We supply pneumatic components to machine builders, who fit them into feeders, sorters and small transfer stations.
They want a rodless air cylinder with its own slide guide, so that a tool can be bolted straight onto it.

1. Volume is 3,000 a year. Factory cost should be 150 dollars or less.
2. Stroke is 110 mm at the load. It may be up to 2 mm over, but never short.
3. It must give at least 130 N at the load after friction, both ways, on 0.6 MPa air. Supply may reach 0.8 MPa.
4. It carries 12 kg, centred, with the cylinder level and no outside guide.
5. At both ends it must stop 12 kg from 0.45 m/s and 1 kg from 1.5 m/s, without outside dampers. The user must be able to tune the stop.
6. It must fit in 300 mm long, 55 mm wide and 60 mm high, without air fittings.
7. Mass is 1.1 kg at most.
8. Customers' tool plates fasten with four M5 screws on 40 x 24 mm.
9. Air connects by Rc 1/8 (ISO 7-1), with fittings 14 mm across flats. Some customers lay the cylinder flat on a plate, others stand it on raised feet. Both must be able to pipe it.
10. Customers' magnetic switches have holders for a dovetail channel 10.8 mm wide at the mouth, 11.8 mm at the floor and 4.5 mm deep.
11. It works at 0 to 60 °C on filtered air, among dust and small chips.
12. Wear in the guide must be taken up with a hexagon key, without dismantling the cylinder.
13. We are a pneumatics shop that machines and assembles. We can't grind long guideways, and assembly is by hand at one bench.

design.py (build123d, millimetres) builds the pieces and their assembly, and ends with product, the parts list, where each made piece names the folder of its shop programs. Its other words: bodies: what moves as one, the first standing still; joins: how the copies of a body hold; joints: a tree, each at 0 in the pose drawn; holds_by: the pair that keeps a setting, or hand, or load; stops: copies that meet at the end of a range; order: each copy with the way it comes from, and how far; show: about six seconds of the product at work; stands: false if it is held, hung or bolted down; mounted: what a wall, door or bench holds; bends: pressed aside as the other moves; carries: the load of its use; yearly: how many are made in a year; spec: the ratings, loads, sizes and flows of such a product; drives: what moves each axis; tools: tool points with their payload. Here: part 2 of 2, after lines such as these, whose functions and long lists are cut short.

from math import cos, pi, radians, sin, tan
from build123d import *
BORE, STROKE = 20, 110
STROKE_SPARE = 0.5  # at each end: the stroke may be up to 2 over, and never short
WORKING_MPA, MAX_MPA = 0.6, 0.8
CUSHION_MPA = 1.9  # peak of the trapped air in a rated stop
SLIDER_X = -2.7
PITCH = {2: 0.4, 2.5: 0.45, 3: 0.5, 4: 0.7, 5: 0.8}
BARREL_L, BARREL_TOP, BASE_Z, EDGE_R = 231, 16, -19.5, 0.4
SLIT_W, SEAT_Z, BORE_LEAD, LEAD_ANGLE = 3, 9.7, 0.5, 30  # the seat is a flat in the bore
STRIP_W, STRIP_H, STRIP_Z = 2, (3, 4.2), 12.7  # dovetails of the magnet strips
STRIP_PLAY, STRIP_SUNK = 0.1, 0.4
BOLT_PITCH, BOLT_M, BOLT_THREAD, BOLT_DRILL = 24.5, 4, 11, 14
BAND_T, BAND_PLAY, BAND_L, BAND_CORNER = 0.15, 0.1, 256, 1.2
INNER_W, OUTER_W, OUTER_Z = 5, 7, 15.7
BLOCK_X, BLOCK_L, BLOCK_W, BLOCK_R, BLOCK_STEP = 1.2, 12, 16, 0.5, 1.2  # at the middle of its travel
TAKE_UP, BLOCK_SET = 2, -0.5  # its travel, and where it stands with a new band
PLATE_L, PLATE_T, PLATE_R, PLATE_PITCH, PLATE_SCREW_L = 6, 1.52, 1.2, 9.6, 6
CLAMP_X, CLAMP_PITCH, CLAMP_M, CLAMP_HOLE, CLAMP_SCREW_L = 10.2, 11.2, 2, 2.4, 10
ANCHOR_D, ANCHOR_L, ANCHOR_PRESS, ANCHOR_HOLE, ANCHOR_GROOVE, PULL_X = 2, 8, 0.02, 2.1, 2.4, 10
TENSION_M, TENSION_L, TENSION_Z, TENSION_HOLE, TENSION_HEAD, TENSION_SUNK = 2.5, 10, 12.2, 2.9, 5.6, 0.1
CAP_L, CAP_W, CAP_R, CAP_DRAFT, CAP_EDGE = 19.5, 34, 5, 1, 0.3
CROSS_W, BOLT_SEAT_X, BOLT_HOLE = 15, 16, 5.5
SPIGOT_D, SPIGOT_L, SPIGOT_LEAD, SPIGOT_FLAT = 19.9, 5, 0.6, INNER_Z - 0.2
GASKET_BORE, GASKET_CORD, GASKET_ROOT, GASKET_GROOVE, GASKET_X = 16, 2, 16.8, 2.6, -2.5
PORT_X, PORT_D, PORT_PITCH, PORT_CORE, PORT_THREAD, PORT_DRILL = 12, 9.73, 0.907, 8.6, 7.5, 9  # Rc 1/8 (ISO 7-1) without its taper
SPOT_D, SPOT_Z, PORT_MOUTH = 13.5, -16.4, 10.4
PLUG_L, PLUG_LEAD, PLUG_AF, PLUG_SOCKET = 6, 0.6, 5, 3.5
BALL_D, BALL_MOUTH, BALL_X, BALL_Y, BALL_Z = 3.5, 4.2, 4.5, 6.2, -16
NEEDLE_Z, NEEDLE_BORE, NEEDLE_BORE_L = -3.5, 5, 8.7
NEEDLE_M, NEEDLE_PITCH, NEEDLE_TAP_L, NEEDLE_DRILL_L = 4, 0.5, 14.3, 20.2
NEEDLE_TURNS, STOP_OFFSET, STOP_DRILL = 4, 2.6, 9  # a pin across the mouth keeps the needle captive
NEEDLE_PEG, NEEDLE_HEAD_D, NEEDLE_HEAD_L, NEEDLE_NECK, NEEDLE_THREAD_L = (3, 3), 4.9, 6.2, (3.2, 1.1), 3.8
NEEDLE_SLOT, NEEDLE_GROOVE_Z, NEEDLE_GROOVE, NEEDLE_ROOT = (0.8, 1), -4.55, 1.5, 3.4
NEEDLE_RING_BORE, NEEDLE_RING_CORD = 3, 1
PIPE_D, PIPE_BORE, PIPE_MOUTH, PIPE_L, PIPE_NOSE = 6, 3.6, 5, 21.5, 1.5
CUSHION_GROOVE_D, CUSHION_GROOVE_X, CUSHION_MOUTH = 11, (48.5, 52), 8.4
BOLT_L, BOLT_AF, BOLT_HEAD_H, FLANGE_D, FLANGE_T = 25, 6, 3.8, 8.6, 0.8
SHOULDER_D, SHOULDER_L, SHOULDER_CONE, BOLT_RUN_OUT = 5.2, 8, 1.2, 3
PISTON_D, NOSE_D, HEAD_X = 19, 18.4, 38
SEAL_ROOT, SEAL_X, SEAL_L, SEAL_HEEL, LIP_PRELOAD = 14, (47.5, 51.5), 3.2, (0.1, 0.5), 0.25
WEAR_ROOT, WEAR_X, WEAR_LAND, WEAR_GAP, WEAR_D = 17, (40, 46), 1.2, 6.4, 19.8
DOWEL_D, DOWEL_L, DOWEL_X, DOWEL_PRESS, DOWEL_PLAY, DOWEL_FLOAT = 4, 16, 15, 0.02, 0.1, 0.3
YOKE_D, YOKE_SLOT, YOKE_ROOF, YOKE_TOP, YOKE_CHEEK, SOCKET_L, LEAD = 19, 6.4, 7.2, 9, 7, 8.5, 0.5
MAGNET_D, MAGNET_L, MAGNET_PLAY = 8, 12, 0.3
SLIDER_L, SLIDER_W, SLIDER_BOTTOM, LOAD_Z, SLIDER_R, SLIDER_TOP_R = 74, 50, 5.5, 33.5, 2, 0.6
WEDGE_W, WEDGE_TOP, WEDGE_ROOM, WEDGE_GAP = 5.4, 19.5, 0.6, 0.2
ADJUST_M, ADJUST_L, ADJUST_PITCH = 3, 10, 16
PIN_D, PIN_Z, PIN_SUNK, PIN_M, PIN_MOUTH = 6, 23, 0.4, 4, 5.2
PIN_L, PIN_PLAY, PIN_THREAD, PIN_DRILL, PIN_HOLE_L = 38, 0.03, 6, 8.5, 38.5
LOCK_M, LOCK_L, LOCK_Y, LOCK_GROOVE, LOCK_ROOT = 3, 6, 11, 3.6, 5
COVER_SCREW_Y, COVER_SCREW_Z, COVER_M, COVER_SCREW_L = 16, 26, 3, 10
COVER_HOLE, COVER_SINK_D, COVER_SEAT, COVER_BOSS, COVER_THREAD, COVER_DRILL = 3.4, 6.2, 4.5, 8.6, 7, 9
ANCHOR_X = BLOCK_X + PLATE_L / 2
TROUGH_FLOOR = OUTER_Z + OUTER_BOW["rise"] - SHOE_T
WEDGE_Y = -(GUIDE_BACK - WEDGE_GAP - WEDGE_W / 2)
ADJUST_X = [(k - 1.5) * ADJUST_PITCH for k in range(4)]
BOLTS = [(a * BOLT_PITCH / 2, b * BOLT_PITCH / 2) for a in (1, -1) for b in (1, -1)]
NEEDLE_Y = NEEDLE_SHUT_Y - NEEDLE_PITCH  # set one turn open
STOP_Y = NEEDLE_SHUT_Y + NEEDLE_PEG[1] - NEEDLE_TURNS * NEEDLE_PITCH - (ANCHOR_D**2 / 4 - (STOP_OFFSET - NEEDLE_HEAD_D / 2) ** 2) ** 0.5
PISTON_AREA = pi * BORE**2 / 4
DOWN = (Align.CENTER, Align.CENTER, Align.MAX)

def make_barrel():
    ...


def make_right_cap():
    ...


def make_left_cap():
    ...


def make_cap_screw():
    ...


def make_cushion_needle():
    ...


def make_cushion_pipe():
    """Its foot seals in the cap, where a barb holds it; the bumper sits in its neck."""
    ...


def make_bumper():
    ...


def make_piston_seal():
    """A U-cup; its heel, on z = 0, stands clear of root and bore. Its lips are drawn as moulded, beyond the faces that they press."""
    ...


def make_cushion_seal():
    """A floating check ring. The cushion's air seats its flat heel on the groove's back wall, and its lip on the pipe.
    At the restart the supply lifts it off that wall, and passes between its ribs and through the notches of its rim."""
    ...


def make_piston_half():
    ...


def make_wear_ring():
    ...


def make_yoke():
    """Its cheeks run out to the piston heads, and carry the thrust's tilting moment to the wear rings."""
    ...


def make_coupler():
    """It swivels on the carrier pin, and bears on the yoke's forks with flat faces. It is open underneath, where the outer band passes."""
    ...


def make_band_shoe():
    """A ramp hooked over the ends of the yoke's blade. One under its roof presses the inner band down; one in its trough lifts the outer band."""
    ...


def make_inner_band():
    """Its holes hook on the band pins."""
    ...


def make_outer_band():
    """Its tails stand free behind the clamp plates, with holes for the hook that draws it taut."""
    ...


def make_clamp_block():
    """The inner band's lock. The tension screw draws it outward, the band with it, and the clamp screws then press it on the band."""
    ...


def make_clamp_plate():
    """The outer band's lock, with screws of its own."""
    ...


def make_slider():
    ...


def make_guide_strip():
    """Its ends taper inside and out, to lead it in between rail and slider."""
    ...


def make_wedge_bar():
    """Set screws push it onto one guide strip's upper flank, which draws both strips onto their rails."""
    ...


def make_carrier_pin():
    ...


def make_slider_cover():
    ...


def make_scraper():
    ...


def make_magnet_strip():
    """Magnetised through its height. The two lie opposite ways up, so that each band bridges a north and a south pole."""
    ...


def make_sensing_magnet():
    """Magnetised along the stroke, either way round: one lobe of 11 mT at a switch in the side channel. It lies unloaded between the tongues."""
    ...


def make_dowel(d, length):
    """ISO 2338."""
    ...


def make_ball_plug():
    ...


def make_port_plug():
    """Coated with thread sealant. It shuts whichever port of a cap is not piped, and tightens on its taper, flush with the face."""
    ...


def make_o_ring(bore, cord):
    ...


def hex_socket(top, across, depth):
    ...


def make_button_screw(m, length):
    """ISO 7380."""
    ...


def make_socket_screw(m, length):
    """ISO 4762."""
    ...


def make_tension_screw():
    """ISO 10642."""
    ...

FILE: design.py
def make_set_screw(m, length):
    """ISO 4026."""
    with BuildPart() as screw:
        Cylinder(m / 2, length, align=DOWN)
        chamfer(screw.edges().sort_by(Axis.Z)[0], 0.12 * m)
        hex_socket(0, m / 2, 2)
    return screw.part


POSE = Location((0, 0, LOAD_Z), (180, 0, 0))
CARRIAGE = POSE * Pos(SLIDER_X, 0, 0)
HANDS = (1, -1)
ENDS = [POSE * Rot(0, 0, turn) * Pos(BARREL_L / 2, 0, 0) for turn in (0, 180)]
HALVES = [CARRIAGE * Rot(0, 0, turn) for turn in (0, 180)]
OUTWARD, INWARD = Rot(0, 90, 0), Rot(0, -90, 0)
NEEDLES = [end * Pos(BALL_X, hand * NEEDLE_Y, NEEDLE_Z) * Rot(hand * 90, 0, 0) for end, hand in zip(ENDS, HANDS)]
LOCKS = [end * Pos(BLOCK_SET, 0, 0) for end in ENDS]
PLATE_Z = OUTER_Z + BAND_T

if __name__ == "__main__":
    cap_screw, needle, pipe, bumper = make_cap_screw(), make_cushion_needle(), make_cushion_pipe(), make_bumper()
    piston, piston_seal, cushion_seal, wear_ring = make_piston_half(), make_piston_seal(), make_cushion_seal(), make_wear_ring()
    block, plate, guide, cover, scraper = make_clamp_block(), make_clamp_plate(), make_guide_strip(), make_slider_cover(), make_scraper()
    strip, ball, small_pin, piston_pin = make_magnet_strip(), make_ball_plug(), make_dowel(ANCHOR_D, ANCHOR_L), make_dowel(DOWEL_D, DOWEL_L)
    gasket, needle_ring = make_o_ring(GASKET_BORE, GASKET_CORD), make_o_ring(NEEDLE_RING_BORE, NEEDLE_RING_CORD)
    clamp_screw, plate_screw = make_socket_screw(CLAMP_M, CLAMP_SCREW_L), make_socket_screw(CLAMP_M, PLATE_SCREW_L)
    tension_screw, cover_screw = make_tension_screw(), make_button_screw(COVER_M, COVER_SCREW_L)
    shoe, adjusting_screw, port_plug = make_band_shoe(), make_set_screw(ADJUST_M, ADJUST_L), make_port_plug()
    assembly = Compound(children=[
        POSE * make_barrel(),  # Barrel-1
        *[POSE * Rot(0, 0, turn) * strip for turn in (0, 180)],  # Magnet strip
        ENDS[0] * make_right_cap(),  # Right cap-1
        ENDS[1] * make_left_cap(),  # Left cap-1
        *[end * Pos(BOLT_SEAT_X, y, z) * OUTWARD * cap_screw for end in ENDS for y, z in BOLTS],  # Cap screw
        *[end * Pos(GASKET_X, 0, 0) * OUTWARD * gasket for end in ENDS],  # Cap gasket
        *[end * Pos(BALL_X, hand * BALL_Y, BALL_Z) * ball for end, hand in zip(ENDS, HANDS)],  # Ball plug
        *[end * Pos(CAP_L, 0, 0) * OUTWARD * port_plug for end in ENDS],  # Port plug
        *[place * needle for place in NEEDLES],  # Cushion needle
        *[place * Pos(0, 0, NEEDLE_GROOVE_Z) * needle_ring for place in NEEDLES],  # Needle O-ring
        *[end * Pos(0, hand * STOP_Y, NEEDLE_Z - STOP_OFFSET) * OUTWARD * small_pin for end, hand in zip(ENDS, HANDS)],  # Needle stop pin
        *[end * Pos(-SPIGOT_L, 0, 0) * INWARD * pipe for end in ENDS],  # Cushion pipe
        *[end * Pos(-SPIGOT_L, 0, 0) * INWARD * bumper for end in ENDS],  # Bumper
        CARRIAGE * make_inner_band(),  # Inner band-1
        CARRIAGE * make_outer_band(),  # Outer band-1
        *[lock * Pos(0, 0, SEAT_Z) * block for lock in LOCKS],  # Clamp block
        *[lock * Pos(ANCHOR_X, 0, OUTER_Z - ANCHOR_L) * small_pin for lock in LOCKS],  # Band pin
        *[end * Pos(CAP_L - TENSION_SUNK, 0, TENSION_Z) * OUTWARD * tension_screw for end in ENDS],  # Tension screw
        *[end * Pos(CLAMP_X, s * CLAMP_PITCH / 2, OUTER_Z - BLOCK_STEP) * clamp_screw for end in ENDS for s in HANDS],  # Clamp screw
        *[lock * Pos(ANCHOR_X, 0, PLATE_Z) * plate for lock in LOCKS],  # Clamp plate
        *[lock * Pos(ANCHOR_X, s * PLATE_PITCH / 2, PLATE_Z + PLATE_T) * plate_screw for lock in LOCKS for s in HANDS],  # Plate screw
        CARRIAGE * make_yoke(),  # Yoke-1
        CARRIAGE * shoe,  # Band shoe-1
        CARRIAGE * Pos(0, 0, TROUGH_FLOOR + YOKE_ROOF) * Rot(180, 0, 0) * shoe,  # Band shoe-2
        *[half * piston for half in HALVES],  # Piston half
        *[half * Pos(SEAL_X[0], 0, 0) * OUTWARD * piston_seal for half in HALVES],  # Piston seal
        *[half * Pos(CUSHION_GROOVE_X[0], 0, 0) * OUTWARD * cushion_seal for half in HALVES],  # Cushion seal
        *[half * Pos(sum(WEAR_X) / 2, 0, 0) * Plane.YZ.location * wear_ring for half in HALVES],  # Wear ring
        *[half * Pos(DOWEL_X, DOWEL_L / 2, 0) * Rot(90, 0, 0) * piston_pin for half in HALVES],  # Piston pin
        CARRIAGE * Pos(-MAGNET_L / 2, 0, 0) * OUTWARD * make_sensing_magnet(),  # Sensing magnet-1
        CARRIAGE * make_coupler(),  # Coupler-1
        CARRIAGE * make_slider(),  # Slider-1
        *[half * guide for half in HALVES],  # Guide strip
        HALVES[1] * make_wedge_bar(),  # Wedge bar-1
        *[CARRIAGE * Pos(x, WEDGE_Y, WEDGE_TOP + ADJUST_L) * adjusting_screw for x in ADJUST_X],  # Adjusting screw
        CARRIAGE * Pos(0, SLIDER_W / 2 - PIN_SUNK, PIN_Z) * Rot(-90, 0, 0) * make_carrier_pin(),  # Carrier pin-1
        CARRIAGE * Pos(0, LOCK_Y, PIN_Z + LOCK_ROOT / 2 + LOCK_L) * make_set_screw(LOCK_M, LOCK_L),  # Lock screw-1
        *[half * Pos(SLIDER_L / 2, 0, 0) * cover for half in HALVES],  # Slider cover
        *[half * Pos(SLIDER_L / 2, 0, 0) * scraper for half in HALVES],  # Scraper
        *[half * Pos(SLIDER_L / 2 + COVER_SEAT, s * COVER_SCREW_Y, COVER_SCREW_Z) * OUTWARD * cover_screw for half in HALVES for s in HANDS],  # Cover screw
    ])


def at(place, x=0, y=0, z=0):
    """A point of a piece, in the product's frame."""
    return [round(v, 3) for v in (place * Pos(x, y, z)).position]


def copies(name, count):
    return [f"{name}-{k + 1}" for k in range(count)]


def of_side(name, count, k):
    """The copies at one end, of count at each."""
    return copies(name, 2 * count)[(k - 1) * count:k * count]


def made(name, material, finish, **more):
    return {name: {"folder": name.lower().replace(" ", "_"), "material": material, "finish": finish, **more}}


def put(names, way, travel):
    return {"put": names if isinstance(names, list) else [names], "from": way, "travel": travel}


def thread(male, d, pitch, start, end):
    return {"male": male, "d": d, "pitch": pitch, "from": start, "to": end}


RIGHT, LEFT, FRONT, BACK, ABOVE, BELOW = [1, 0, 0], [-1, 0, 0], [0, -1, 0], [0, 1, 0], [0, 0, 1], [0, 0, -1]
SIDES = [(1, "Right cap-1", RIGHT, LEFT), (2, "Left cap-1", LEFT, RIGHT)]
TRAVEL = [end * (STROKE / 2 + STROKE_SPARE) - SLIDER_X for end in (-1, 1)]
NEEDLE_RANGE = [-360, 360 * (NEEDLE_TURNS - 1)]
PAYLOAD_KG = 12  # carried level, and 4 on a wall; the cushions stop it from 0.45 m/s, and 1 kg from the full 1.5 m/s


def cap_threads(hand):
    return [thread(False, NEEDLE_M, NEEDLE_PITCH, *[[BALL_X, hand * (depth - CAP_W / 2), NEEDLE_Z] for depth in (NEEDLE_BORE_L, NEEDLE_TAP_L)])]


def cover_steps(k, out, inward):
    return [
        {"group": f"cover {k}", "steps": [{"put": [f"Slider cover-{k}"]}, put(f"Scraper-{k}", inward, 10)]},
        put(f"@cover {k}", out, BAND_L / 2), put(of_side("Cover screw", 2, k), out, 15),
    ]


# The cylinder has no electrics. Its supply is air at 0.15 to 0.8 MPa from an outside five-port valve, one Rc 1/8 port
# to each chamber; the stop button dumps that supply. Switches are clamped into the side channels by the user.
# Each cap is delivered with its base port open and its end port plugged. On a plate the plug goes into the base port, and the end port is piped.
product = {
    "name": "Rodless air cylinder with slide guide, 20 x 110",
    "yearly": 3000,
    "pieces": {
        **made("Barrel", "aluminium 6063-T6", "aluminium", threads=[
            thread(False, BOLT_M, PITCH[BOLT_M], [e * BARREL_L / 2, y, z], [e * (BARREL_L / 2 - BOLT_THREAD), y, z]) for e in HANDS for y, z in BOLTS]),
        **made("Right cap", "aluminium A380", "#26282a paint", threads=cap_threads(1)),
        **made("Left cap", "aluminium A380", "#26282a paint", threads=cap_threads(-1)),
        **made("Cap screw", "bolt steel 23MnB4", "zinc steel", threads=[thread(True, BOLT_M, PITCH[BOLT_M], [0, 0, -BOLT_L], [0, 0, -SHOULDER_L - BOLT_RUN_OUT])]),
        **made("Cushion needle", "brass C360", "brass", threads=[
            thread(True, NEEDLE_M, NEEDLE_PITCH, [0, 0, -NEEDLE_HEAD_L - NEEDLE_NECK[1]], [0, 0, -NEEDLE_HEAD_L - NEEDLE_NECK[1] - NEEDLE_THREAD_L])]),
        **made("Cushion pipe", "acetal (POM)", "white plastic"),
        **made("Bumper", "TPU", "#c9a24a plastic"),
        **made("Inner band", "stainless steel 420", "stainless steel", flexible=True),
        **made("Outer band", "stainless steel 420", "stainless steel", flexible=True),
        **made("Clamp block", "mild steel S235", "blackened steel"),
        **made("Clamp plate", "structural steel S355", "blackened steel"),
        **made("Yoke", "aluminium 7075-T6", "aluminium"),  # left bare: anodising would lower its fatigue strength
        **made("Band shoe", "acetal (POM)", "white plastic"),
        **made("Coupler", "acetal (POM)", "white plastic"),
        **made("Piston half", "acetal (POM)", "white plastic"),
        **made("Piston seal", "rubber NBR", "black rubber"),
        **made("Cushion seal", "rubber NBR", "black rubber"),
        **made("Wear ring", "acetal (POM)", "dark grey plastic", flexible=True),
        **made("Slider", "aluminium 6063-T6", "aluminium"),
        **made("Guide strip", "acetal (POM)", "dark grey plastic"),
        **made("Wedge bar", "mild steel S235", "zinc steel"),
        **made("Carrier pin", "steel C45", "blackened steel"),
        **made("Slider cover", "PA6-GF30", "#2a2c2d plastic"),
        **made("Scraper", "rubber NBR", "black rubber"),
        "Magnet strip": {"bought": f"rubber magnet strip {STRIP_W - STRIP_SUNK:g} x {STRIP_H[1] - 2 * STRIP_PLAY:g}, bevelled, cut to length", "material": "rubber", "finish": "dark brown plastic", "grams": 4.8},
        "Sensing magnet": {"bought": f"MAGNET {MAGNET_D}x{MAGNET_L}"},
        "Band pin": {"bought": f"ISO2338 {ANCHOR_D}x{ANCHOR_L}"},
        "Needle stop pin": {"bought": f"ISO2338 {ANCHOR_D}x{ANCHOR_L}"},
        "Piston pin": {"bought": f"ISO2338 {DOWEL_D}x{DOWEL_L}"},
        "Ball plug": {"bought": f"BALL {BALL_D}"},
        "Port plug": {"bought": f"taper pipe plug R 1/8 x {PLUG_L}, flush, hexagon socket, sealant-coated", "material": "steel", "finish": "zinc steel", "grams": 2.9,
                      "threads": [thread(True, PORT_D, PORT_PITCH, [0, 0, 0], [0, 0, -PLUG_L])]},
        "Cap gasket": {"bought": f"ORING {GASKET_BORE}x{GASKET_CORD}", "material": "rubber NBR"},
        "Needle O-ring": {"bought": f"ORING {NEEDLE_RING_BORE}x{NEEDLE_RING_CORD}", "material": "rubber NBR"},
        "Tension screw": {"bought": f"ISO10642 M{TENSION_M}x{TENSION_L}"},
        "Clamp screw": {"bought": f"ISO4762 M{CLAMP_M}x{CLAMP_SCREW_L}"},
        "Plate screw": {"bought": f"ISO4762 M{CLAMP_M}x{PLATE_SCREW_L}"},
        "Cover screw": {"bought": f"ISO7380 M{COVER_M}x{COVER_SCREW_L}"},
        "Adjusting screw": {"bought": f"ISO4026 M{ADJUST_M}x{ADJUST_L}"},
        "Lock screw": {"bought": f"ISO4026 M{LOCK_M}x{LOCK_L}"},
    },
    "bodies": {
        "barrel": ["Barrel-1"],
        "carriage": [
            "Slider-1", "Yoke-1", "Band shoe-1", "Band shoe-2", "Sensing magnet-1", "Coupler-1", "Wedge bar-1", "Carrier pin-1", "Lock screw-1",
            *copies("Adjusting screw", 4), *copies("Cover screw", 4),
            *[c for name in ("Piston half", "Piston seal", "Cushion seal", "Wear ring", "Piston pin", "Guide strip", "Slider cover", "Scraper") for c in copies(name, 2)],
        ],
        **{f"needle {k}": [f"Cushion needle-{k}", f"Needle O-ring-{k}"] for k in (1, 2)},
    },
    # The cushion pipe's barb and the bumper's neck hold them besides the press
    "joins": [join for k, cap, _, _ in SIDES for join in (
        [f"Ball plug-{k}", cap, "press"], [f"Needle stop pin-{k}", cap, "press"], [f"Cushion pipe-{k}", cap, "press"],
        [f"Bumper-{k}", f"Cushion pipe-{k}", "press"], [f"Piston pin-{k}", "Yoke-1", "press"], [f"Wear ring-{k}", f"Piston half-{k}", "snap"],
        [f"Band pin-{k}", f"Clamp block-{k}", "press"],
    )] + [
        *[[screw, "Barrel-1", "glue"] for screw in copies("Cap screw", 8)],
        *[[screw, "Slider-1", "glue"] for screw in ["Lock screw-1", *copies("Adjusting screw", 4), *copies("Cover screw", 4)]],
        *[[screw, cap, "glue"] for k, cap, _, _ in SIDES for screw in of_side("Clamp screw", 2, k)],
        *[[screw, f"Clamp block-{k}", "glue"] for k in (1, 2) for screw in [f"Tension screw-{k}", *of_side("Plate screw", 2, k)]],
    ],
    "joints": [
        {"name": "stroke", "type": "slide", "on": "barrel", "moves": "carriage", "at": at(CARRIAGE), "axis": RIGHT, "range": TRAVEL},
        # A needle throttles over its first three turns, and meets its stop pin at the fourth, with its O-ring still in the bore.
        *[{"name": f"cushion {k}", "type": "screw", "on": "barrel", "moves": f"needle {k}", "at": at(NEEDLES[k - 1]), "axis": BACK,
           "pitch": NEEDLE_PITCH, "range": NEEDLE_RANGE, "holds_by": [f"Needle O-ring-{k}", cap]} for k, cap, _, _ in SIDES],
    ],
    "stops": [
        {"joint": "stroke", "at": TRAVEL[1], "between": ["Piston half-1", "Bumper-1"]},
        {"joint": "stroke", "at": TRAVEL[0], "between": ["Piston half-2", "Bumper-2"]},
        *[{"joint": f"cushion {k}", "at": NEEDLE_RANGE[0], "between": [f"Cushion needle-{k}", cap]} for k, cap, _, _ in SIDES],
        *[{"joint": f"cushion {k}", "at": NEEDLE_RANGE[1], "between": [f"Cushion needle-{k}", f"Needle stop pin-{k}"]} for k in (1, 2)],
    ],
    "bends": [
        *[["Inner band-1", c] for c in ["Band shoe-1", "Yoke-1", *copies("Piston half", 2)]],
        *[["Outer band-1", c] for c in ["Band shoe-2", "Yoke-1", *copies("Scraper", 2), *copies("Slider cover", 2)]],
    ],
    "drives": [{"joint": "stroke", "by": ["Barrel-1", "Piston half-1"], "rated": round(PISTON_AREA * WORKING_MPA), "peak": round(PISTON_AREA * MAX_MPA), "speed": 1500, "brake": False}],
    "tools": [{"on": "Slider-1", "at": at(CARRIAGE, z=LOAD_Z), "payload_kg": PAYLOAD_KG}],
    "order": [
        {"put": ["Barrel-1"]},
        put(copies("Magnet strip", 2), RIGHT, BARREL_L + 5),
        *[{"group": f"piston half {k}", "steps": [
            {"put": [f"Piston half-{k}"]}, put(f"Wear ring-{k}", out, 20), put(f"Piston seal-{k}", out, 10), put(f"Cushion seal-{k}", out, 10),
        ]} for k, _, out, _ in SIDES],
        {"group": "piston", "steps": [
            {"put": ["Yoke-1"]}, put("Band shoe-1", ABOVE, 25), put("Inner band-1", ABOVE, 25), put("Sensing magnet-1", RIGHT, BAND_L / 2 + MAGNET_L),
            *[{"put": [f"@piston half {k}"], "path": [[out[0] * HEAD_X, 0, 0], [0, 0, 25]]} for k, _, out, _ in SIDES],
            put(copies("Piston pin", 2), BACK, 25),
        ]},
        put("@piston", RIGHT, BAND_L),
        put("Band shoe-2", BELOW, 15),
        put("Outer band-1", BELOW, 15),
        put("Coupler-1", BELOW, 15),
        # The bare slider goes on with room all round. Piston and slider are both set from the barrel's end, and the pin's lead-ins do the rest.
        put("Slider-1", RIGHT, BAND_L / 2 + SLIDER_L),
        *cover_steps(2, LEFT, RIGHT),
        *[put(piece, RIGHT, BAND_L / 2 + SLIDER_L) for piece in ("Guide strip-1", "Guide strip-2", "Wedge bar-1")],
        *cover_steps(1, RIGHT, LEFT),
        put("Carrier pin-1", FRONT, PIN_L + 5),
        put(["Lock screw-1", *copies("Adjusting screw", 4)], BELOW, 20),
        *[step for k, cap, out, inward in SIDES for step in (
            {"group": f"needle {k}", "steps": [{"put": [f"Cushion needle-{k}"]}, put(f"Needle O-ring-{k}", BACK, 8)]},
            {"group": f"cap {k}", "steps": [
                {"put": [cap]}, put(f"Ball plug-{k}", ABOVE, 8), put(f"Port plug-{k}", out, PLUG_L + 2),
                put(f"@needle {k}", BACK, 25), put(f"Needle stop pin-{k}", inward, ANCHOR_L + 2),
                put(f"Cap gasket-{k}", inward, 10), put(f"Cushion pipe-{k}", inward, 10), put(f"Bumper-{k}", inward, PIPE_L + 5),
            ]},
            # The cap comes in 1 mm off the axis, so that its gasket passes clear of the band's end, and is centred just before the bore.
            {"put": [f"@cap {k}"], "path": [[out[0] * (SPIGOT_L + 0.5), 0, 0], [0, 0, 1], [out[0] * 45, 0, 0]]},
            put(of_side("Cap screw", 4, k), out, BOLT_L + 5),
            {"group": f"band lock {k}", "steps": [{"put": [f"Clamp block-{k}"]}, put(f"Band pin-{k}", BELOW, ANCHOR_L + 2)]},
            put(f"@band lock {k}", BELOW, 12),  # the outer band's tail is bent down for it
            put(f"Tension screw-{k}", out, TENSION_L + 2),
        )],
        # With both ends hooked, the tension screws draw the inner band taut, and it is clamped. The outer band is then clamped
        # at the left, drawn taut by its right tail, and clamped there.
        put(copies("Clamp screw", 4), BELOW, CLAMP_SCREW_L + 2),
        *[step for k in (2, 1) for step in (put(f"Clamp plate-{k}", BELOW, 8), put(of_side("Plate screw", 2, k), BELOW, PLATE_SCREW_L + 2))],
    ],
    "show": [
        {"move": {"stroke": TRAVEL[1]}, "seconds": 1}, {"move": {"stroke": TRAVEL[0]}, "seconds": 1.4},
        {"move": {"stroke": TRAVEL[1]}, "seconds": 1.4}, {"move": {"stroke": TRAVEL[0]}, "seconds": 1.4}, {"move": {"stroke": 0}, "seconds": 1},
    ],
    "carries": [{"on": ["Slider-1"], "newtons": round(PAYLOAD_KG * 9.81)}],
    "stands": False,
    "mounted": ["Barrel-1"],  # on its base by the user's clamps in its side grooves, piped at the end ports; or on raised feet on the cap screws, piped at the base ports
    "spec": {
        "size": [BARREL_L + 2 * CAP_L, SLIDER_W, LOAD_Z - BASE_Z],
        "grams": 950,
        "mates": [[cap, "G1/8"] for _, cap, _, _ in SIDES],  # the ports are Rc 1/8, the same thread with a taper
        "work": [{"drive": "stroke", "by": "fluid", "out": "stroke", "travel": STROKE, "newtons": round(0.7 * PISTON_AREA * WORKING_MPA), "rated": round(PISTON_AREA * WORKING_MPA)}],
        "loads": [{"in": "Barrel-1", "bar": 10 * CUSHION_MPA}, {"joint": "stroke", "newtons": round(PISTON_AREA * (CUSHION_MPA - WORKING_MPA))}],
        "flows": [{"of": "air", "bar": 10 * MAX_MPA, "in": at(end, PORT_X, 0, SPOT_Z + 2), "out": at(end, -SPIGOT_L - PIPE_L - 5), "bore": 3} for end in ENDS],
    },
}
